**Angle stop valve for basins and cisterns**

**Who needs it, and why**
- Plumbers and homeowners who shut off water to one basin tap or cistern.
- It stays in view beside traditional cross-handled taps, so it must match them in brushed nickel.

**What it must fit**
- Inlet: screws onto a 1/2-14 NPT pipe nipple that comes straight out of the wall.
- Outlet: square to the inlet, for 3/8 inch (9.53 mm) riser tube, with the trade's 9/16-24 compression connection to SAE J512.
- The handle faces the user, away from the wall.

**Use**
- Fully open to shut in one wrist movement of at most 120°, clockwise to shut, with a firm end to the travel both ways. It stays where it is left.
- At most 20 N at 25 mm radius to turn it.
- A clear way through of at least 6 mm, so that grit passes. No drip when shut.
- Survives a hard 5 N m twist against either end of its travel, and 150 N pressed down on the end of the handle.

**Water**
- Drinking water, 5 to 71 °C, up to 8.6 bar (125 psi). The shell holds 1.5 times that without yielding.
- Wetted metal has at most 0.25% lead (NSF/ANSI 372).

**Size and mass**
- At most 70 mm from inlet face to the front of the handle.
- The handle sweeps a circle of at most 65 mm.
- At most 200 g.

**Business**
- 100,000 a year.
- Factory cost: at most $4.50, plated and assembled.
- The maker is a plumbing-brass works. There is money for two new sets of shaping dies.
- Assembly is by hand at a bench, with no shims or adjusting.

The designer's answer:

## What the brief asks of the valve

Three demands shape the inside: a 6 mm clear way, at most 120° of travel, and a handle that faces away from the wall. The nipple also points away from the wall, so handle and inlet share one axis and the water turns a right angle inside.

The loads are:

- **Pressure:** 8.6 bar in use, 12.9 bar for the shell.
- **Twist:** 5 N m at the stops. At about 7 mm radius this is 700 N.
- **Lean:** 150 N on an arm's end, about 23 mm from the axis, or 3.5 N m of bending.

## Shutting the water in one wrist movement

| Option | At the brief's limits | Verdict |
|---|---|---|
| Washer on a rising screw | Passing 6 mm grit takes 6 mm of lift. In 120° that is an 18 mm lead, too steep to stay put | Loses |
| Ceramic discs | A 6 mm circle in a 120° sector opening needs 13 mm across the openings, over 16 mm with sealing lands, plus a cartridge | Loses on cost |
| Straight ball in the inlet leg | Its stem is square to the inlet, so the handle faces sideways | Loses |
| Ball at the corner, stem in line with the inlet | Turns the water and shuts in 90° | Chosen |

The ball has a T passage. A bottom hole always faces the inlet and meets a port running right through. An L passage would also work, but could be fitted back to front; the T works either way round, which suits hand assembly.

The port is 7 mm and the ball 14.5 mm. With the same 8.5 mm tang, a 12 mm ball would be driven poorly: at the tang's corners its surface is only 4.2 mm above centre, below the 4.5 mm slot floor, so the corners have nothing to push and only the middle of the slot is left.

When the valve is shut, the slot lies along the outlet. The ball can then slide on the tang, and supply pressure pushes it onto the front seat.

## Squeezing the seats without adjustment

The ball enters through the outlet mouth, and a separate adapter closes it in. The adapter screws home on its flange, so machined depths set the squeeze: 0.06 mm at each dish plus 0.04 mm from the adapter, 0.16 mm in all. The body's rear pocket and mouth face are cut in one holding, as are the adapter's pocket and flange face.

A blind 7 mm hexagon socket inside the adapter takes the assembly key and keeps the flange round. It stops short of the seat, which rests on 1.5 mm of full floor. Thread locker holds the adapter when the riser nut is undone.

## A stem that cannot blow out

A stem fitted from above needs a nut to hold it against the pressure: one more turned piece, and height taken out of the 70 mm. This stem goes in from inside, and its 9.8 mm collar stops under the 8 mm bore. Pressure on the 8 mm bore gives 0.86 × 50 = 43 N, or 2.4 MPa on the ledge. Two O-rings seal it in series.

## Stops and handle

The body has a 3.6 mm wide lug behind the stem boss. Two tabs hang from the handle's hub, and the gaps between them allow the lug exactly 90°. The twist therefore passes from hub to lug and spares the stem torsion, though the lug's 700 N push returns through the stem as a side load. About 2 mm above the boss's rim or below it, that is 1.4 N m of bending, less than the lean gives. The tabs are 3.9 mm deep and clear the barrel's collar by 0.75 mm, or by 0.5 mm when the hub is pressed down onto the boss. Seat and O-ring friction is meant to hold the handle in place.

The arms reach 28.4 mm and their undersides clear the compression nut by 7 mm.

A plain four-armed cross looks the same open and shut; only the stops tell. Whoever takes it for shut and undoes the riser nut can be scalded at 71 °C. So two opposite arms carry a raised rib, cast in and 0.8 mm high, that lies along the outlet when open.

## Making the body light enough

| Body | Result |
|---|---|
| Plain bored block, 24 × 24 × 46 mm | About 145 g. With about 105 g of other pieces it misses 200 g |
| Same shape milled from bar | Light enough, but long cutting and much scrap on 100,000 bodies |
| Hot forging, then bored | Metal only where needed; takes one die set. Chosen |

The forging parts on the plane through both axes. The hexagon's corners lie on that plane, so its flats release. Two pads, 20.2 mm across, give the machining jaws a grip.

The second die set goes to the handle. A zinc die casting gives the arms, socket and tabs in one shot, which serves the cost aim. Nothing is left for moulded seats, so those are turned.

## Pieces, materials and processes

| Piece | Material | Process and what it asks |
|---|---|---|
| Body | Low-lead brass C46500, brushed nickel | Forged, bored, threaded; rounded outside corners |
| Outlet adapter | C46500, nickel, flange brushed | Turned, socket broached; groove for the chips |
| Ball | C46500, chrome | Turned, drilled, milled; fine sphere |
| Stem | C46500 | Turned, then flats and tang milled in line |
| Seats (2) | PTFE | Turned from tube; height gauged over a ball |
| Cross handle | Zinc, brushed nickel | Die cast, tapped; draft, fluted arms, ribs on two of them |
| Compression nut | Brass C360, brushed nickel | Turned from 17 mm hexagon bar |
| Cap | Brass C360, brushed nickel | Turned; relief under the head |

Bought: an annealed brass sleeve for 3/8 inch tube, a stainless M4 × 8 pan-head screw, two 6 × 1.2 mm O-rings and one 14 × 1.5 mm O-ring, all EPDM. PTFE and EPDM suit water at 71 °C.

## Putting it together

1. Press the rear seat into the body.
2. Fit the small O-rings, and push the stem up through the inlet.
3. Set the tang along the outlet, and slide the ball onto it through the mouth.
4. Press the front seat into the adapter, add its O-ring, and screw it home at 12 N m with thread locker. Test with air.
5. Turn the stem to open. Fit the handle, screw and cap.
6. Add the sleeve, and run the nut on by hand.

## Check against the brief

| Target | Verdict |
|---|---|
| Inlet and outlet connections | Met: 1/2-14 NPT with 13.6 mm of thread; 9/16-24 with a 9.7 mm tube socket |
| Handle faces the user | Met |
| Brushed nickel | Met: the adapter's flange is brushed like the body, and the 15.4 mm long nut hides the plain thread. At 11.7 mm it would leave 2.8 mm of thread bare on a tightened joint. The longer nut still stops 0.8 mm short of the flange |
| Travel at most 120°, clockwise to shut, firm ends | Met: 90° between hard stops |
| Stays where left | To be tested; relies on friction |
| At most 20 N at 25 mm | To be tested; estimated at 0.4 N m, or 16 N, at the nominal seat squeeze of 0.16 mm. The tolerances allow 0.25 mm: if the force grows in step, 16 × 0.25 / 0.16 = 25 N, a miss. Pockets, dishes and ball need closer tolerances before release |
| Clear way of 6 mm | Met: 7 mm bores, and slot play shifts the ball by only about 1° |
| No drip | To be tested on every valve |
| 5 N m at the stops | To be tested. The lug sees about 100 MPa. The zinc tab, 3.9 mm deep, bears on 6 mm²: 700 / 6 = 117 MPa, about half its yield. A rounder tab 2.7 mm deep would bear on roughly 3 mm², at about 230 MPa, which is about its yield |
| 150 N on an arm | To be tested. The stem sees about 140 MPa |
| 12.9 bar in the shell | Not shown yet. Pressure alone gives, at the thinnest inlet wall, 1.29 × 10.6 / 1.42 = 10 MPa; at the 1 mm wall by the stem boss, around the 10 mm bore, 1.29 × 5 / 1 = 6 MPa. A wrench-tight taper nipple also stretches the inlet wall: that stress must be worked out and added, and the hexagon widened if the total reaches yield |
| 5 to 71 °C | Materials suit; seat squeeze when hot to be tested |
| Lead at most 0.25% | Met by C46500, at most 0.2%; the bought sleeve needs its supplier's certificate |
| At most 70 mm high | Met: 62.5 mm |
| Sweep at most 65 mm | Met: 56.8 mm |
| At most 200 g | Met: 178 g |
| 100,000 a year, two die sets | Met: forging and handle dies |
| No adjusting | Met: the adapter stops on its flange |
| $4.50 | Not costed; pieces, plating and assembly must be priced first. The forged body, cast handle and bar-turned small pieces serve it |

Weak spots still open:

- The screw hole passes the stem's upper O-ring groove, which causes the 140 MPa. Soft C46500 yields at about 170 MPa. The stem needs a harder temper, or a shorter screw and hole that end above the groove.
- The wall at the root of the stem boss is only about 1 mm. Its stress under the lean and the stop load has yet to be calculated.
- The stem O-rings are squeezed about 19% nominally, but an estimated 11 to 25% across tolerances, beyond the 10 to 20% I aim for. A groove about 0.05 mm deeper, to centre the squeeze near 15%, and a closer cord tolerance must together bring them inside it.

design.py (build123d, millimetres) builds the pieces and their assembly, and ends with product, the parts list, where each made piece names the folder of its shop programs. Its other words: bodies: what moves as one, the first standing still; joins: how the copies of a body hold; joints: a tree, each at 0 in the pose drawn; holds_by: the pair that keeps a setting, or hand, or load; stops: copies that meet at the end of a range; order: each copy with the way it comes from, and how far; show: about six seconds of the product at work; stands: false if it is held, hung or bolted down; mounted: what a wall, door or bench holds; comes_out: pulls right out; yearly: how many are made in a year; spec: the ratings, loads, sizes and flows of such a product; turn: leaves its place by turning; aside: pushed off its place meanwhile; tolerances: datums, sizes and fits that matter, by piece.

FILE: design.py
"""Quarter-turn angle stop with a cross handle, 1/2 NPT female by 3/8 compression. It stands open."""
from math import atan, degrees, radians, sqrt, tan

from build123d import *


# Body, outside: heights from the inlet face, lengths from the stem's axis, the outlet toward -y
HEX_AF, HEX_H, HEX_CORNER, HEX_DOME = 24, 16.5, 2, 2.5
HEX_SHOULDER, HEX_CHAMFER = 8, 33  # degrees
NECK_D, AXIS_Z = 19.2, 30.7
BARREL_D, BARREL_BACK, BARREL_ROUND = 20, 10, 2
BARREL_DOME = 1.6
PAD_AF, PAD_H = 20.2, 10.2
PAD_CROWN, PAD_ROUND, PAD_END = 50, 1.6, 3  # radii
COLLAR_D, COLLAR_BACK, COLLAR_ROUND, MOUTH = 21.8, 5, 1, 12
BOSS_D, BOSS_TOP = 11.5, 46
LUG_W, LUG_REACH = 3.6, 9.3
LUG_BLEND = 0.8
BLEND, FORGE_DRAFT = 0.5, 4

# Body, inside
NPT_PITCH_D, NPT_PITCH, NPT_TAPER = 19.77, 25.4 / 14, 1 / 16  # 1/2-14 NPT at the face, ASME B1.20.1
NPT_HEIGHT, NPT_FLANK = 1.4, 30  # the full form, 1.29 to 1.45 high
NPT_L, INLET_DEPTH = 13.6, 15.5  # thread for a nipple made wrench tight, and room for one turn more
NPT_RELIEF_D, NPT_RELIEF_W = 20.7, 1  # the relief slopes to the floor, clear of the nipple's chamfer
THROAT_D = 10
JOINT_D, JOINT_PITCH, JOINT_DEPTH = 16, 1, 6.9  # M16 x 1 for the adapter; its core runs on as the ball's chamber
SEAL_BORE, SEAL_GROOVE_D, SEAL_W = 16.8, 14.5, 2.1  # gland of the adapter's O-ring
EDGE, LEAD_IN, LEAD_ANGLE, PLAY = 0.3, 0.5, 30, 0.06

# Ball and seats, from the ball's centre
BALL_D, BALL_L, BALL_TOP, PORT_D = 14.5, 12.5, 6.4, 7
SLOT_W, SLOT_FLOOR = 3, 4.5
SEAT_D, SEAT_H, SEAT_BACK, POCKET_DEPTH = 11, 2.1, 8, 2.8
SEAT_GRIP = 0.08  # a seat is so much larger than its pocket
PRELOAD, CRUSH = 0.06, 0.04  # the ball sinks so far into each seat, and the adapter drives its seat so much further

# Stem, from the ball's centre
STEM_D, STEM_AF, STEM_TOP, FLATS_L = 8, 6, 19.3, 4.2
SHOULDER, STEM_COLLAR_D, STEM_COLLAR_H = 7.6, 9.8, 0.8
TANG_D, TANG_W, TANG_END = 8.5, 2.85, 4.8  # free in the slot, so that the seats alone centre the ball
GROOVE_D, GROOVE_W, GROOVES = 6.05, 1.6, (10, 12.5)  # glands of the stem's O-rings
TAP_DEPTH, DRILL_DEPTH = 7.6, 9

# Outlet, from the body's mouth outward
FLANGE_D, FLANGE_H, FLANGE_BLEND, FLANGE_EDGE = 19.4, 2.5, 0.8, 0.1
OUTLET_D, OUTLET_PITCH, OUTLET_MINOR, TUBE_BORE = 14.29, 25.4 / 24, 13.2, 9.7  # 9/16-24 for 3/8 inch tube, SAE J512
RELIEF_D, RELIEF_END = 12.8, 4.2
OUTLET_L, SOCKET_DEPTH, CONE_D, CONE_ANGLE = 13.7, 8, 11.4, 25
KEY_AF, KEY_PILOT_D, KEY_DEPTH = 7.1, 7.2, 7  # blind socket for the 7 mm hexagon key that screws the adapter home
CHIP_GROOVE_D, CHIP_GROOVE_W = 8.4, 1.2  # frees the broach's chips, and leaves a full floor behind the seat
NUT_AF, NUT_L, NUT_CORNER = 17, 15.4, 19.2  # long enough to hide the thread, and short of the flange when tight
NUT_FACE_D, NUT_CHAMFER, NUT_LIP = 16.8, 0.7, 1.1
NUT_THREAD_L, NUT_DEPTH = 11.7, 13.2

# Handle and cap, from the plane of the arms
ARM_Z, ARMS = 52.8, 4
ARM_REACH, ARM_TIP_D, ARM_TAPER = 28.4, 10.4, 4.5
HUB_D, HUB_TOP_D, HUB_ROUND = 17.6, 15.6, 0.6
HUB_TOP, TAB_H, TAB_ROUND, SKIRT_ROUND = 6.7, 3.9, 0.8, 0.3  # each tab meets the lug over 6 mm2
END_FLOAT = 0.25  # between hub and boss
TAB_BORE, HUB_FLOOR, SCREW_HOLE_D = 12.6, -1.3, 4.5
SOCKET_ROOM = 0.03  # for the socket's plating
FLUTE_D, FLUTE_L, FLUTE_DROP = 3.6, 11, 4.2  # a full round arm freezes with voids: a shallow flute eases its underside
MARK_D, MARK_L, MARK_AT, MARK_RISE = 2.4, 7, 6.5, 4.8  # rib on top of two arms, its middle so far in from the tip's centre
DRAFT, CORE_DRAFT, SOCKET_DRAFT = 1.5, 3, 0.5
CAP_D, CAP_H, CAP_CHAMFER, CAP_EDGE = 14.6, 3, 1.1, 0.2
CAP_THREAD_D, CAP_PITCH, CAP_SHANK, CAP_TAP_DEPTH = 10, 0.75, 4.5, 6  # M10 x 0.75
CAP_RELIEF_D, CAP_RELIEF_W = 8.9, 1

# Bought
SCREW_D, SCREW_PITCH, SCREW_L, SCREW_HEAD_D, SCREW_HEAD_H = 4, 0.7, 8, 8, 3.1  # ISO 7045 pan head
STEM_RING, ADAPTER_RING = (6, 1.2), (14, 1.5)  # O-rings, bore and cord
SLEEVE_D, SLEEVE_L, SLEEVE_BAND, SLEEVE_LIP = 11.9, 6.4, 1, 0.2  # sleeve for 3/8 inch tube, SAE J512

TRAVEL, HANDLE_POSE, NUT_POSE = 90, -2, -8
WETTED_ALLOY = "low-lead brass C46500"  # 0.2% lead at most, for drinking water to NSF/ANSI 372


def slope(angle):
    return tan(radians(angle))


NPT_MINOR_R, NPT_MAJOR_R = (NPT_PITCH_D - NPT_HEIGHT) / 2, (NPT_PITCH_D + NPT_HEIGHT) / 2
NPT_END = NPT_L + NPT_PITCH / 2
NPT_FLAT = NPT_PITCH / 2 - NPT_HEIGHT * slope(NPT_FLANK)
DISH_R = sqrt((BALL_D / 2) ** 2 - (SEAT_BACK + PRELOAD - SEAT_H) ** 2)
POCKET_RIM = SEAT_BACK - POCKET_DEPTH
SPIGOT_L = MOUTH - POCKET_RIM
POCKET_FLOOR = SEAT_BACK - CRUSH - MOUTH
LEAD_STEP = LEAD_IN * slope(LEAD_ANGLE)
JOURNAL_R = (STEM_D - PLAY) / 2
TANG_ROOT = SHOULDER - STEM_COLLAR_H
KEY_END = OUTLET_L - SOCKET_DEPTH - KEY_DEPTH
CONE_DEPTH = (CONE_D - TUBE_BORE) / 2 / slope(CONE_ANGLE)
SLEEVE_AT = OUTLET_L - CONE_DEPTH + SLEEVE_LIP / slope(CONE_ANGLE)
NUT_AT = SLEEVE_AT + SLEEVE_L + SLEEVE_LIP + NUT_LIP - NUT_L
HUB_BOTTOM = BOSS_TOP + END_FLOAT - ARM_Z
SOCKET_FLOOR = AXIS_Z + STEM_TOP - ARM_Z

UP = (Align.CENTER, Align.CENTER, Align.MIN)
DOWN = (Align.CENTER, Align.CENTER, Align.MAX)
BARREL_AXIS = Axis((0, 0, AXIS_Z), (0, 1, 0))

# Turned contours as (radius, place along the axis)
INLET_CHAMFER = [(HEX_AF / 2 - EDGE, 0), (HEX_AF / 2 + HEX_CORNER, (HEX_CORNER + EDGE) * slope(HEX_CHAMFER))]
INLET_BORE = [(NPT_MAJOR_R + EDGE, 0), *[(NPT_MINOR_R - z * NPT_TAPER / 2, z) for z in (NPT_HEIGHT + EDGE, INLET_DEPTH)]]
NPT_RELIEF = [(NPT_RELIEF_D / 2, NPT_L), (NPT_RELIEF_D / 2, NPT_L + NPT_RELIEF_W), INLET_BORE[-1]]
STEM_BORE = [(THROAT_D / 2, INLET_DEPTH), (THROAT_D / 2, AXIS_Z + SHOULDER), (STEM_D / 2 + LEAD_STEP, AXIS_Z + SHOULDER),
             (STEM_D / 2, AXIS_Z + SHOULDER + LEAD_IN), (STEM_D / 2, BOSS_TOP)]
JOURNAL = [(JOURNAL_R - LEAD_STEP, STEM_TOP), (JOURNAL_R, STEM_TOP - LEAD_IN), (JOURNAL_R, SHOULDER), (STEM_COLLAR_D / 2, SHOULDER)]
SPIGOT = [(SEAL_GROOVE_D / 2, -SPIGOT_L), (JOINT_D / 2, (JOINT_D - SEAL_GROOVE_D) / 2 - SPIGOT_L)]
SEAL_GROOVE = [(JOINT_D / 2, -SEAL_W), (SEAL_GROOVE_D / 2, -SEAL_W), (SEAL_GROOVE_D / 2, 0)]
FLANGE = [(FLANGE_D / 2 - FLANGE_EDGE, 0), (FLANGE_D / 2, FLANGE_EDGE),
          (FLANGE_D / 2, FLANGE_H - EDGE), (FLANGE_D / 2 - EDGE, FLANGE_H)]
NIPPLE = [(RELIEF_D / 2, OUTLET_L), (OUTLET_D / 2, OUTLET_L - (OUTLET_D - RELIEF_D) / 2),
          (OUTLET_D / 2, RELIEF_END + (OUTLET_D - RELIEF_D) / 2), (RELIEF_D / 2, RELIEF_END), (RELIEF_D / 2, FLANGE_H)]
TUBE_SOCKET = [(CONE_D / 2, OUTLET_L), (TUBE_BORE / 2, OUTLET_L - CONE_DEPTH),
               (TUBE_BORE / 2, OUTLET_L - SOCKET_DEPTH), (KEY_PILOT_D / 2, OUTLET_L - SOCKET_DEPTH)]
CHIP_GROOVE = [(KEY_PILOT_D / 2, KEY_END), (CHIP_GROOVE_D / 2, KEY_END),
               (CHIP_GROOVE_D / 2, KEY_END - CHIP_GROOVE_W), (PORT_D / 2, KEY_END - CHIP_GROOVE_W)]
SEAT_POCKET = [(SEAT_D / 2 + EDGE, -SPIGOT_L), (SEAT_D / 2, EDGE - SPIGOT_L), (SEAT_D / 2, POCKET_FLOOR), (PORT_D / 2, POCKET_FLOOR)]
SLEEVE = [(TUBE_BORE / 2 + SLEEVE_LIP, 0), (SLEEVE_D / 2, (SLEEVE_L - SLEEVE_BAND) / 2),
          (SLEEVE_D / 2, (SLEEVE_L + SLEEVE_BAND) / 2), (TUBE_BORE / 2 + SLEEVE_LIP, SLEEVE_L)]
NUT_RIM = [(NUT_FACE_D / 2, 0), (NUT_CORNER / 2, NUT_CHAMFER), (NUT_CORNER / 2, NUT_L - NUT_CHAMFER), (NUT_FACE_D / 2, NUT_L)]


def barrel_bore(thread_d=JOINT_D):
    """Seal bore, thread, ball chamber and the rear seat's pocket."""
    core_r, end = (JOINT_D - JOINT_PITCH) / 2, JOINT_DEPTH - MOUTH
    return [(SEAL_BORE / 2 + LEAD_STEP, -MOUTH), (SEAL_BORE / 2, LEAD_IN - MOUTH), (SEAL_BORE / 2, SEAL_W - MOUTH),
            (thread_d / 2, SEAL_W - MOUTH + (SEAL_BORE - thread_d) / 2), (thread_d / 2, end), (core_r, end),
            (core_r, POCKET_RIM), (SEAT_D / 2 + EDGE, POCKET_RIM), (SEAT_D / 2, POCKET_RIM + EDGE), (SEAT_D / 2, SEAT_BACK)]


def nut_bore(thread_d=OUTLET_D):
    """Thread, and the cone that drives the sleeve."""
    cone = NUT_L - NUT_LIP - NUT_DEPTH
    return [(OUTLET_D / 2 + EDGE, 0), (thread_d / 2, EDGE + (OUTLET_D - thread_d) / 2), (thread_d / 2, NUT_THREAD_L),
            (OUTLET_MINOR / 2, NUT_THREAD_L), (OUTLET_MINOR / 2, NUT_DEPTH),
            (TUBE_BORE / 2 + cone, NUT_DEPTH), (TUBE_BORE / 2, NUT_L - NUT_LIP)]


def body_forging():
    """The body's outside, parted on the YZ plane: inlet, barrel with collar, stem boss with stop lug, and two gripping pads."""
    with BuildPart() as inlet:
        with BuildSketch() as hexagon:
            RegularPolygon(HEX_AF / 2, 6, major_radius=False, rotation=30)
            fillet(hexagon.vertices(), HEX_CORNER)
        extrude(amount=AXIS_Z)
        with BuildSketch(Plane.XZ) as neck:
            foot, rim = (NECK_D / 2, HEX_H), (HEX_AF / 2 + HEX_CORNER, HEX_H - HEX_DOME)
            with BuildLine():
                Polyline(foot, (NECK_D / 2, AXIS_Z), (0, AXIS_Z), (0, 0), (rim[0], 0), rim)
                TangentArc(foot, rim, tangent=(1, -slope(HEX_SHOULDER)))
            make_face()
            fillet(neck.vertices().sort_by_distance(foot)[0], BLEND)
        revolve(mode=Mode.INTERSECT)
        fillet(inlet.edges().filter_by(GeomType.BSPLINE), BLEND)
    with BuildPart() as pads:
        with BuildSketch(Plane.XY.offset(AXIS_Z)) as plan:
            front = -(COLLAR_BACK + MOUTH) / 2
            Polygon((PAD_AF / 4, front), (PAD_AF / 2, front), (PAD_AF / 2, BARREL_BACK),
                    (PAD_AF / 4, BARREL_BACK + PAD_AF / 4 * slope(FORGE_DRAFT)), align=None)
            fillet(plan.vertices().sort_by_distance((PAD_AF / 2, BARREL_BACK))[0], PAD_END)
        revolve(axis=Axis((PAD_AF / 2 - PAD_CROWN, 0, AXIS_Z), (0, 1, 0)))
        with Locations((0, 0, AXIS_Z)):
            Box(2 * PAD_AF, 2 * MOUTH, PAD_H, mode=Mode.INTERSECT)
        fillet(pads.edges().filter_by(Axis.Y).filter_by_position(Axis.X, PAD_AF / 3, BARREL_D / 2), PAD_ROUND)
        mirror(about=Plane.YZ)  # the far pad
    with BuildPart() as forging:
        with BuildSketch(Plane.XY.offset(AXIS_Z)) as barrel:
            corners = [(COLLAR_D / 2, -MOUTH), (COLLAR_D / 2, (BARREL_D - COLLAR_D) / 2 - COLLAR_BACK),
                       (BARREL_D / 2, -COLLAR_BACK), (BARREL_D / 2, BARREL_BACK)]
            with BuildLine():
                Polyline((0, BARREL_BACK + BARREL_DOME), (0, -MOUTH), *corners)
                TangentArc((0, BARREL_BACK + BARREL_DOME), corners[-1], tangent=(1, 0))
            make_face()
            for corner, radius in zip(corners, (COLLAR_ROUND, BARREL_ROUND, BLEND, BARREL_ROUND)):
                fillet(barrel.vertices().sort_by_distance(corner)[0], radius)
        revolve(axis=BARREL_AXIS)
        add(inlet.part)
        fillet(forging.edges(Select.NEW), BLEND)
        with BuildSketch(Plane.XY.offset(AXIS_Z)) as boss:
            Circle(BOSS_D / 2)
            Rectangle(LUG_W, LUG_REACH, align=(Align.CENTER, Align.MIN))
            fillet(boss.vertices().group_by(Axis.Y)[-2], LUG_BLEND)
            fillet(boss.vertices().group_by(Axis.Y)[-1], BLEND)
        extrude(amount=BOSS_TOP - AXIS_Z)
        fillet(forging.edges(Select.NEW), BLEND)
        add(pads.part)
    return forging.part


def make_body():
    with BuildPart() as body:
        add(body_forging())
        with BuildSketch(Plane.YZ):
            Polygon((0, 0), *INLET_BORE, *STEM_BORE, (0, BOSS_TOP), align=None)
            Polygon((0, NPT_L), *NPT_RELIEF, align=None)
            Polygon(*INLET_CHAMFER[::-1], (HEX_AF, 0), align=None)
        revolve(mode=Mode.SUBTRACT)
        with BuildSketch(Plane.ZY.shift_origin((0, 0, AXIS_Z))):
            Polygon((0, -MOUTH), *barrel_bore(), (0, SEAT_BACK), align=None)
            Rectangle(PORT_D / 2, SEAT_BACK + EDGE, align=Align.MIN)  # a recess inside the seat's floor
        revolve(axis=BARREL_AXIS, mode=Mode.SUBTRACT)
        # The pipe thread seals on its own flanks and crests, so it is drawn in full, turn by turn
        for turn in range(1, round(NPT_END / NPT_PITCH) + 1):
            z = NPT_END - turn * NPT_PITCH
            root, depth = NPT_MAJOR_R - z * NPT_TAPER / 2, NPT_HEIGHT + NPT_FLAT / 2
            with BuildLine():
                Helix(NPT_PITCH, NPT_PITCH, root, (0, 0, z), cone_angle=-degrees(atan(NPT_TAPER / 2)))
            with BuildSketch(Plane.XZ), Locations((root, z)):
                Trapezoid(NPT_FLAT + 2 * depth * slope(NPT_FLANK), depth, 90 - NPT_FLANK, rotation=-90, align=(Align.CENTER, Align.MAX))
            sweep(is_frenet=True, mode=Mode.SUBTRACT)
    return body.part


def make_outlet_adapter():
    with BuildPart() as adapter:
        with BuildSketch(Plane.XZ) as profile:
            Polygon(*SPIGOT, *SEAL_GROOVE, *FLANGE, *NIPPLE[::-1], *TUBE_SOCKET, *CHIP_GROOVE, *SEAT_POCKET[::-1], align=None)
            fillet(profile.vertices().sort_by_distance(NIPPLE[-1])[0], FLANGE_BLEND)
        revolve()
        with BuildSketch(Plane.XY.offset(KEY_END)):
            RegularPolygon(KEY_AF / 2, 6, major_radius=False)
        extrude(amount=KEY_DEPTH, mode=Mode.SUBTRACT)
    return adapter.part


def make_compression_nut():
    with BuildPart() as nut:
        with BuildSketch():
            RegularPolygon(NUT_AF / 2, 6, major_radius=False)
        extrude(amount=NUT_L)
        with BuildSketch(Plane.XZ):
            Polygon(*NUT_RIM, (TUBE_BORE / 2 + EDGE, NUT_L), (TUBE_BORE / 2, NUT_L - EDGE), *nut_bore()[::-1], align=None)
        revolve(mode=Mode.INTERSECT)
    return nut.part


def make_compression_sleeve():
    # Loose until a tube is fitted; it lies centred between the two cones
    with BuildPart() as sleeve:
        with BuildSketch(Plane.XZ):
            Polygon((TUBE_BORE / 2, 0), *SLEEVE, (TUBE_BORE / 2, SLEEVE_L), align=None)
        revolve()
    return sleeve.part


def make_ball():
    """A T passage, whose bottom hole always faces the inlet. Shut, the slot lies along the barrel, and the ball floats onto the front seat."""
    with BuildPart() as ball:
        Sphere(BALL_D / 2, rotation=(90, 0, 0))
        with Locations((0, 0, BALL_TOP)):
            Box(2 * BALL_D, BALL_L, 2 * BALL_D, align=DOWN, mode=Mode.INTERSECT)
        Cylinder(PORT_D / 2, BALL_D, rotation=(90, 0, 0), mode=Mode.SUBTRACT)
        Cylinder(PORT_D / 2, BALL_D, align=DOWN, mode=Mode.SUBTRACT)
        with Locations((0, 0, SLOT_FLOOR)):
            Box(BALL_D, SLOT_W, BALL_D, align=UP, mode=Mode.SUBTRACT)
    return ball.part


def make_seat():
    with BuildPart() as seat:
        Cylinder((SEAT_D + SEAT_GRIP) / 2, SEAT_H, align=UP)
        chamfer(seat.edges().sort_by(Axis.Z)[0], EDGE)
        Hole(PORT_D / 2)
        with Locations((0, 0, SEAT_BACK + PRELOAD)):
            Sphere(BALL_D / 2, mode=Mode.SUBTRACT)
    return seat.part


def make_stem():
    """Fitted from inside: pressure holds its collar against the body's shoulder."""
    with BuildPart() as stem:
        with BuildSketch(Plane.XZ):
            Polygon((0, TANG_ROOT), (STEM_COLLAR_D / 2, TANG_ROOT), *JOURNAL[::-1], (0, STEM_TOP), align=None)
            with Locations(*[(GROOVE_D / 2, z) for z in GROOVES]):
                Rectangle(STEM_D, GROOVE_W, align=(Align.MIN, Align.CENTER), mode=Mode.SUBTRACT)
        revolve()
        with BuildSketch(Plane.XY.offset(TANG_END)):
            Circle(TANG_D / 2)
            Rectangle(2 * TANG_D, TANG_W, mode=Mode.INTERSECT)
        extrude(amount=TANG_ROOT - TANG_END)
        with BuildSketch(Plane.XY.offset(STEM_TOP)):
            Circle(STEM_D)
            Rectangle(STEM_D, STEM_AF - PLAY, mode=Mode.SUBTRACT)
        extrude(amount=-FLATS_L, mode=Mode.SUBTRACT)
        with Locations((0, 0, STEM_TOP)):
            Hole(SCREW_D / 2, TAP_DEPTH)
            Hole((SCREW_D - SCREW_PITCH) / 2, DRILL_DEPTH)
    return stem.part

def handle_casting():
    """The handle as it leaves the die, parted through the arms."""
    foot = HUB_BOTTOM - TAB_H
    with BuildPart() as arm:
        with BuildSketch():
            with BuildLine():
                tip = CenterArc((ARM_REACH - ARM_TIP_D / 2, 0), ARM_TIP_D / 2, 0, 90 + ARM_TAPER)
                flank = PolarLine(tip @ 1, ARM_REACH - ARM_TIP_D, 180 + ARM_TAPER)
                Polyline(flank @ 1, ((flank @ 1).X, 0), tip @ 0)
            make_face()
        revolve(axis=Axis.X)
        flute = Plane(tip.arc_center).offset(-FLUTE_DROP).rotated((0, -ARM_TAPER, 0))
        with BuildSketch(flute):
            SlotCenterPoint((-FLUTE_L / 2, 0), (0, 0), FLUTE_D)
            split(bisect_by=Plane.XZ)
        revolve(axis=Axis(flute.origin, flute.x_dir), mode=Mode.SUBTRACT)
        fillet(arm.edges(Select.NEW), HUB_ROUND)
    with BuildPart() as mark:
        rib = Plane(tip.arc_center).offset(MARK_RISE).rotated((0, -ARM_TAPER, 0))
        with BuildSketch(rib):
            SlotCenterPoint((-MARK_AT, 0), (MARK_L / 2 - MARK_AT, 0), MARK_D)
            split(bisect_by=Plane.XZ)
        revolve(axis=Axis(rib.origin, rib.x_dir))
    with BuildPart() as casting:
        with BuildSketch(Plane.XZ.rotated((0, 0, -180 / ARMS))):
            with BuildLine():
                Polyline((HUB_TOP_D / 2, HUB_TOP), (0, HUB_TOP), (0, HUB_BOTTOM), (TAB_BORE / 2, HUB_BOTTOM),
                         (TAB_BORE / 2 + TAB_H * slope(CORE_DRAFT), foot), (HUB_D / 2 + foot * slope(DRAFT), foot), (HUB_D / 2, 0))
                TangentArc((HUB_D / 2, 0), (HUB_TOP_D / 2, HUB_TOP), tangent=(-slope(DRAFT), 1))
            make_face()
        revolve()
        fillet(casting.edges().group_by(Axis.Z)[0].sort_by(SortBy.RADIUS)[-1], TAB_ROUND)
        # Two gaps in the skirt, each the travel plus the lug, leave the stop tabs
        with BuildSketch(Plane.XY.offset(HUB_BOTTOM)):
            with PolarLocations(0, 2, TRAVEL), Locations((-LUG_W / 2, -LUG_W / 2)):
                Rectangle(HUB_D, HUB_D, align=Align.MIN)
        extrude(amount=-TAB_H, mode=Mode.SUBTRACT)
        skirt = casting.faces().filter_by(GeomType.CONE).sort_by(SortBy.AREA)[-1]
        fillet(skirt.edges().filter_by_position(Axis.Z, foot + TAB_ROUND + EDGE, HUB_BOTTOM + EDGE), SKIRT_ROUND)
        fillet(casting.edges().group_by(Axis.Z)[-1], HUB_ROUND)
        with PolarLocations(0, ARMS):
            add(arm.part)
        fillet(casting.edges(Select.NEW), HUB_ROUND)
        # The two marked arms lie along the outlet when the valve is open
        with PolarLocations(0, 2, 90):
            add(mark.part)
        # The socket for the stem's flats, and the cored room for screw and cap
        with BuildSketch(Plane.XY.offset(SOCKET_FLOOR)):
            Circle((STEM_D + SOCKET_ROOM) / 2)
            Rectangle(2 * STEM_D, STEM_AF + SOCKET_ROOM, mode=Mode.INTERSECT)
        extrude(amount=HUB_BOTTOM, taper=-SOCKET_DRAFT, mode=Mode.SUBTRACT)
        with BuildSketch(Plane.XY.offset(HUB_TOP)):
            Circle((CAP_THREAD_D - CAP_PITCH) / 2 - EDGE)
        extrude(amount=HUB_FLOOR + EDGE - HUB_TOP, taper=CORE_DRAFT, mode=Mode.SUBTRACT)
        Hole(SCREW_HOLE_D / 2)
    return casting.part

def make_cross_handle():
    with BuildPart() as handle:
        add(handle_casting())
        with Locations((0, 0, HUB_TOP)):
            CounterSinkHole(CAP_THREAD_D / 2, CAP_THREAD_D / 2 + EDGE, CAP_TAP_DEPTH, 90)
            Hole((CAP_THREAD_D - CAP_PITCH) / 2, HUB_TOP - HUB_FLOOR)
    return handle.part


def make_cap():
    """Screwed in finger tight. Its shank ends just over the screw's head, and keeps the screw captive."""
    with BuildPart() as cap:
        Cylinder(CAP_D / 2, CAP_H, align=UP)
        chamfer(cap.edges().sort_by(Axis.Z)[-1], CAP_CHAMFER)
        chamfer(cap.edges().sort_by(Axis.Z)[0], CAP_EDGE)
        Cylinder(CAP_RELIEF_D / 2, CAP_RELIEF_W, align=DOWN)
        with Locations((0, 0, -CAP_RELIEF_W)):
            Cylinder(CAP_THREAD_D / 2, CAP_SHANK - CAP_RELIEF_W, align=DOWN)
        chamfer(cap.edges().sort_by(Axis.Z)[0], (CAP_THREAD_D - CAP_RELIEF_D) / 2)
    return cap.part


def make_handle_screw():
    with BuildPart() as screw:
        Cylinder(SCREW_HEAD_D / 2, SCREW_HEAD_H, align=UP)
        fillet(screw.edges().sort_by(Axis.Z)[-1], SCREW_HEAD_H / 2)
        Cylinder(SCREW_D / 2, SCREW_L, align=DOWN)
        with BuildSketch(Plane.XY.offset(SCREW_HEAD_H)), PolarLocations(0, 2, angular_range=180):
            Rectangle(SCREW_D, SCREW_D / 4)  # cross recess
        extrude(amount=-SCREW_D / 2, mode=Mode.SUBTRACT)
    return screw.part


def make_o_ring(bore, cord):
    with BuildPart() as ring:
        Torus((bore + cord) / 2, cord / 2)
    return ring.part


def thread(male, d, pitch, start, end, axis=Axis.Z):
    return {"male": male, "d": d, "pitch": pitch,
            "from": axis.position + axis.direction * start, "to": axis.position + axis.direction * end}


if __name__ == "__main__":
    spindle = Location((0, 0, AXIS_Z), HANDLE_POSE)
    cross = Location((0, 0, ARM_Z), HANDLE_POSE)
    mouth = Location((0, -MOUTH, AXIS_Z), (90, 0, 0))
    seat, stem_ring = make_seat(), make_o_ring(*STEM_RING)
    assembly = Compound(children=[
        Location() * make_body(),  # Body-1
        Location((0, SEAT_BACK, AXIS_Z), (90, 0, 0)) * seat,  # Seat-1
        mouth * Location((0, 0, POCKET_FLOOR), (180, 0, 0)) * seat,  # Seat-2
        spindle * make_ball(),  # Ball-1
        spindle * make_stem(),  # Stem-1
        *[spindle * Pos(0, 0, z) * stem_ring for z in GROOVES],  # Stem O-ring
        mouth * make_outlet_adapter(),  # Outlet adapter-1
        mouth * Pos(0, 0, -SEAL_W / 2) * make_o_ring(*ADAPTER_RING),  # Adapter O-ring-1
        mouth * Pos(0, 0, SLEEVE_AT) * make_compression_sleeve(),  # Compression sleeve-1
        mouth * Location((0, 0, NUT_AT), NUT_POSE) * make_compression_nut(),  # Compression nut-1
        cross * make_cross_handle(),  # Cross handle-1
        cross * Pos(0, 0, HUB_FLOOR) * make_handle_screw(),  # Handle screw-1
        cross * Pos(0, 0, HUB_TOP) * make_cap(),  # Cap-1
    ])

OPEN, SHUT, RATED_BAR = -HANDLE_POSE, -HANDLE_POSE - TRAVEL, 8.6
OUTWARD, INWARD, ABOVE, BELOW = (0, -1, 0), (0, 1, 0), (0, 0, 1), (0, 0, -1)
ALONG_TANG = Vector(1, 0, 0).rotate(Axis.Z, HANDLE_POSE)
product = {
    "name": "Quarter-turn angle stop valve",
    "yearly": 100000,
    "pieces": {
        "Body": {"folder": "body", "material": "brass CW617N", "alloy": WETTED_ALLOY, "finish": "brushed nickel",
                 "threads": [thread(False, JOINT_D, JOINT_PITCH, SEAL_W - MOUTH, JOINT_DEPTH - MOUTH, BARREL_AXIS)]},
        "Outlet adapter": {"folder": "adapter", "material": "brass C360", "alloy": WETTED_ALLOY, "finish": "brushed nickel",
                           "threads": [thread(True, JOINT_D, JOINT_PITCH, -SPIGOT_L, -SEAL_W),
                                       thread(True, OUTLET_D, OUTLET_PITCH, OUTLET_L, RELIEF_END)]},
        "Compression nut": {"folder": "nut", "material": "brass C360", "finish": "brushed nickel",
                            "threads": [thread(False, OUTLET_D, OUTLET_PITCH, 0, NUT_THREAD_L)]},
        "Ball": {"folder": "ball", "material": "brass C360", "alloy": WETTED_ALLOY, "finish": "chrome"},
        "Seat": {"folder": "seat", "material": "PTFE", "finish": "white plastic"},
        "Stem": {"folder": "stem", "material": "brass C360", "alloy": WETTED_ALLOY, "finish": "brass"},
        "Cross handle": {"folder": "handle", "material": "zinc", "finish": "brushed nickel",
                         "threads": [thread(False, CAP_THREAD_D, CAP_PITCH, HUB_TOP, HUB_TOP - CAP_TAP_DEPTH)]},
        "Cap": {"folder": "cap", "material": "brass C360", "finish": "brushed nickel",
                "threads": [thread(True, CAP_THREAD_D, CAP_PITCH, -CAP_SHANK, -CAP_RELIEF_W)]},
        "Compression sleeve": {"bought": "compression sleeve 3/8 inch, SAE J512, annealed", "material": "brass", "finish": "brass"},
        "Handle screw": {"bought": "ISO7045 M4x8", "material": "stainless steel 304", "finish": "stainless steel"},
        "Stem O-ring": {"bought": "ORING 6x1.2", "material": "rubber EPDM"},
        "Adapter O-ring": {"bought": "ORING 14x1.5", "material": "rubber EPDM"},
    },
    "bodies": {
        "housing": ["Body-1"],  # the sleeve counts with it, but lies loose once the nut is off
        # The ball floats on the tang, and lags the stem by one degree
        "spindle": ["Stem-1", "Stem O-ring-1", "Stem O-ring-2", "Ball-1", "Cross handle-1", "Handle screw-1", "Cap-1"],
        "nut": ["Compression nut-1"],
    },
    # Screwed home at 12 N m with thread locker, so that the adapter stays in when the nut is undone
    "joins": [["Outlet adapter-1", "Body-1", "glue"], ["Seat-1", "Body-1", "press"], ["Seat-2", "Outlet adapter-1", "press"]],
    "joints": [
        {"name": "valve", "type": "hinge", "on": "housing", "moves": "spindle", "at": [0, 0, AXIS_Z], "axis": ABOVE,
         "range": [SHUT, OPEN], "holds_by": ["Seat-2", "Ball-1"]},
        # At 0 the nut is finger tight; on a tube a spanner takes it 1 1/4 turns further, which crushes the sleeve
        {"name": "nut", "type": "screw", "on": "housing", "moves": "nut", "at": [0, -MOUTH - OUTLET_L, AXIS_Z], "axis": OUTWARD,
         "pitch": OUTLET_PITCH, "range": [0, 10 * 360], "comes_out": True},
    ],
    "stops": [
        {"joint": "valve", "at": OPEN, "between": ["Cross handle-1", "Body-1"]},
        {"joint": "valve", "at": SHUT, "between": ["Cross handle-1", "Body-1"]},
        {"joint": "nut", "at": 0, "between": ["Compression nut-1", "Compression sleeve-1"]},
    ],
    "order": [
        {"put": ["Stem-1"]},
        {"put": ["Stem O-ring-1"], "from": ABOVE, "travel": 15},
        {"put": ["Stem O-ring-2"], "from": ABOVE, "travel": 18},
        # The stem goes up through the inlet without the ball. Only then does the ball slide in through the mouth
        # onto the tang, shut, and a quarter turn opens it; here it waits aside while the body comes down
        {"put": ["Ball-1"], "from": ALONG_TANG, "travel": 25},
        {"group": "shell", "steps": [
            {"put": ["Body-1"]},
            {"put": ["Seat-1"], "from": OUTWARD, "travel": 25}]},
        {"put": ["@shell"], "from": ABOVE, "travel": 55, "aside": {"Ball-1": ALONG_TANG * 25},
         "turn": {"at": [0, 0, AXIS_Z], "axis": ABOVE, "angle": -SHUT}},
        {"group": "outlet", "steps": [
            {"put": ["Outlet adapter-1"]},
            {"put": ["Adapter O-ring-1"], "from": INWARD, "travel": 10},
            {"put": ["Seat-2"], "from": INWARD, "travel": 10}]},
        {"put": ["@outlet"], "from": OUTWARD, "travel": 15},
        {"put": ["Cross handle-1"], "from": ABOVE, "travel": 70},
        {"put": ["Handle screw-1"], "from": ABOVE, "travel": 95},
        {"put": ["Cap-1"], "from": ABOVE, "travel": 105},
        {"put": ["Compression sleeve-1"], "from": OUTWARD, "travel": 28},
        {"put": ["Compression nut-1"], "from": OUTWARD, "travel": 48},
    ],
    "show": [
        {"move": {"valve": SHUT}, "seconds": 1.8},
        {"move": {"nut": 3 * 360}, "seconds": 1.3},
        {"move": {"nut": 0}, "seconds": 1.3},
        {"move": {"valve": OPEN}, "seconds": 1.8},
    ],
    "stands": False,
    "mounted": ["Body-1"],
    # Sizes hold after plating. The pockets' floors, the dishes and the ball set the preload: 0.07 to 0.25 in all
    "tolerances": {
        "Body": {"general": "ISO 2768-mK", "datums": [[(FLANGE_D - 1) / 2, -MOUTH, AXIS_Z], [SEAL_BORE / 2, 1 - MOUTH, AXIS_Z]],
                 "features": [{"at": [(SEAT_D + PORT_D) / 4, SEAT_BACK, AXIS_Z], "place": 0.02, "ra": 1.6},
                              {"at": [SEAT_D / 2, SEAT_BACK - 1, AXIS_Z], "size": "H8"},
                              {"at": [SEAL_BORE / 2, 1 - MOUTH, AXIS_Z], "size": "H8", "ra": 1.6},
                              {"at": [STEM_D / 2, 0, BOSS_TOP - 1], "size": "H8", "position": 0.1, "ra": 0.8},
                              {"at": [THROAT_D / 2 - EDGE, 0, AXIS_Z + SHOULDER], "place": 0.05, "ra": 1.6},
                              {"at": [0, LUG_REACH - 2, BOSS_TOP], "place": 0.05}]},
        "Outlet adapter": {"general": "ISO 2768-mK", "datums": [[(FLANGE_D - 1) / 2, 0, 0]],
                           "features": [{"at": [(SEAT_D + PORT_D) / 4, 0, POCKET_FLOOR], "place": 0.02, "ra": 1.6},
                                        {"at": [SEAT_D / 2, 0, POCKET_FLOOR - 1], "size": "H8"},
                                        {"at": [SEAL_GROOVE_D / 2, 0, -SEAL_W / 2], "size": "h9", "ra": 1.6}]},
        "Stem": {"general": "ISO 2768-fH", "datums": [[STEM_COLLAR_D / 2 - EDGE, 0, SHOULDER], [JOURNAL_R, 0, SHOULDER + 1]],
                 "features": [{"at": [JOURNAL_R, 0, SHOULDER + 1], "size": "h8", "ra": 0.8},
                              *[{"at": [GROOVE_D / 2, 0, z], "size": "js9", "ra": 0.8} for z in GROOVES],
                              {"at": [JOURNAL_R - 1, 0, STEM_TOP], "place": 0.05}]},
        "Ball": {"general": "ISO 2768-fH", "gauged": "the sphere's diameter, +-0.01, Ra 0.2"},
        "Seat": {"general": "ISO 2768-fH", "gauged": f"the dish's height, from the back over a {BALL_D} ball, +-0.02, Ra 0.8",
                 "datums": [[(SEAT_D + PORT_D) / 4, 0, 0]],
                 "features": [{"at": [(SEAT_D + SEAT_GRIP) / 2, 0, SEAT_H / 2], "size": "h9"}]},
        "Cross handle": {"general": "ISO 2768-mK", "gauged": f"the socket's flats at its floor, {STEM_AF} +0.08",
                         "datums": [[BOSS_D / 2, 0, HUB_BOTTOM]], "features": [{"at": [STEM_AF / 2, 0, SOCKET_FLOOR], "place": 0.08}]},
    },
    "spec": {
        "size": [None, None, 63],
        "grams": 178,
        "mates": [["Body-1", "1/2 NPT"], ["Outlet adapter-1", "9/16-24"]],
        "celsius": [5, 71],
        "loads": [{"in": "Body-1", "bar": RATED_BAR}, {"joint": "valve", "newton_metres": 1.1},
                  {"on": "Cross handle-1", "newtons": 150, "way": BELOW, "at": [0, ARM_TIP_D / 2 - ARM_REACH, ARM_Z + ARM_TIP_D / 2]},
                  # A hand's full 5 N m against the stop
                  {"on": "Body-1", "newtons": 700, "way": (-1, 0, 0), "at": [LUG_W / 2, TAB_BORE / 2 + 1, BOSS_TOP - 1]}],
        "flows": [{"of": "water", "bar": RATED_BAR, "in": [0, 0, 2], "out": [0, 3 - MOUTH - OUTLET_L, AXIS_Z],
                   "open": {"valve": OPEN}, "shut": {"valve": SHUT}, "bore": 6.5}],
    },
}
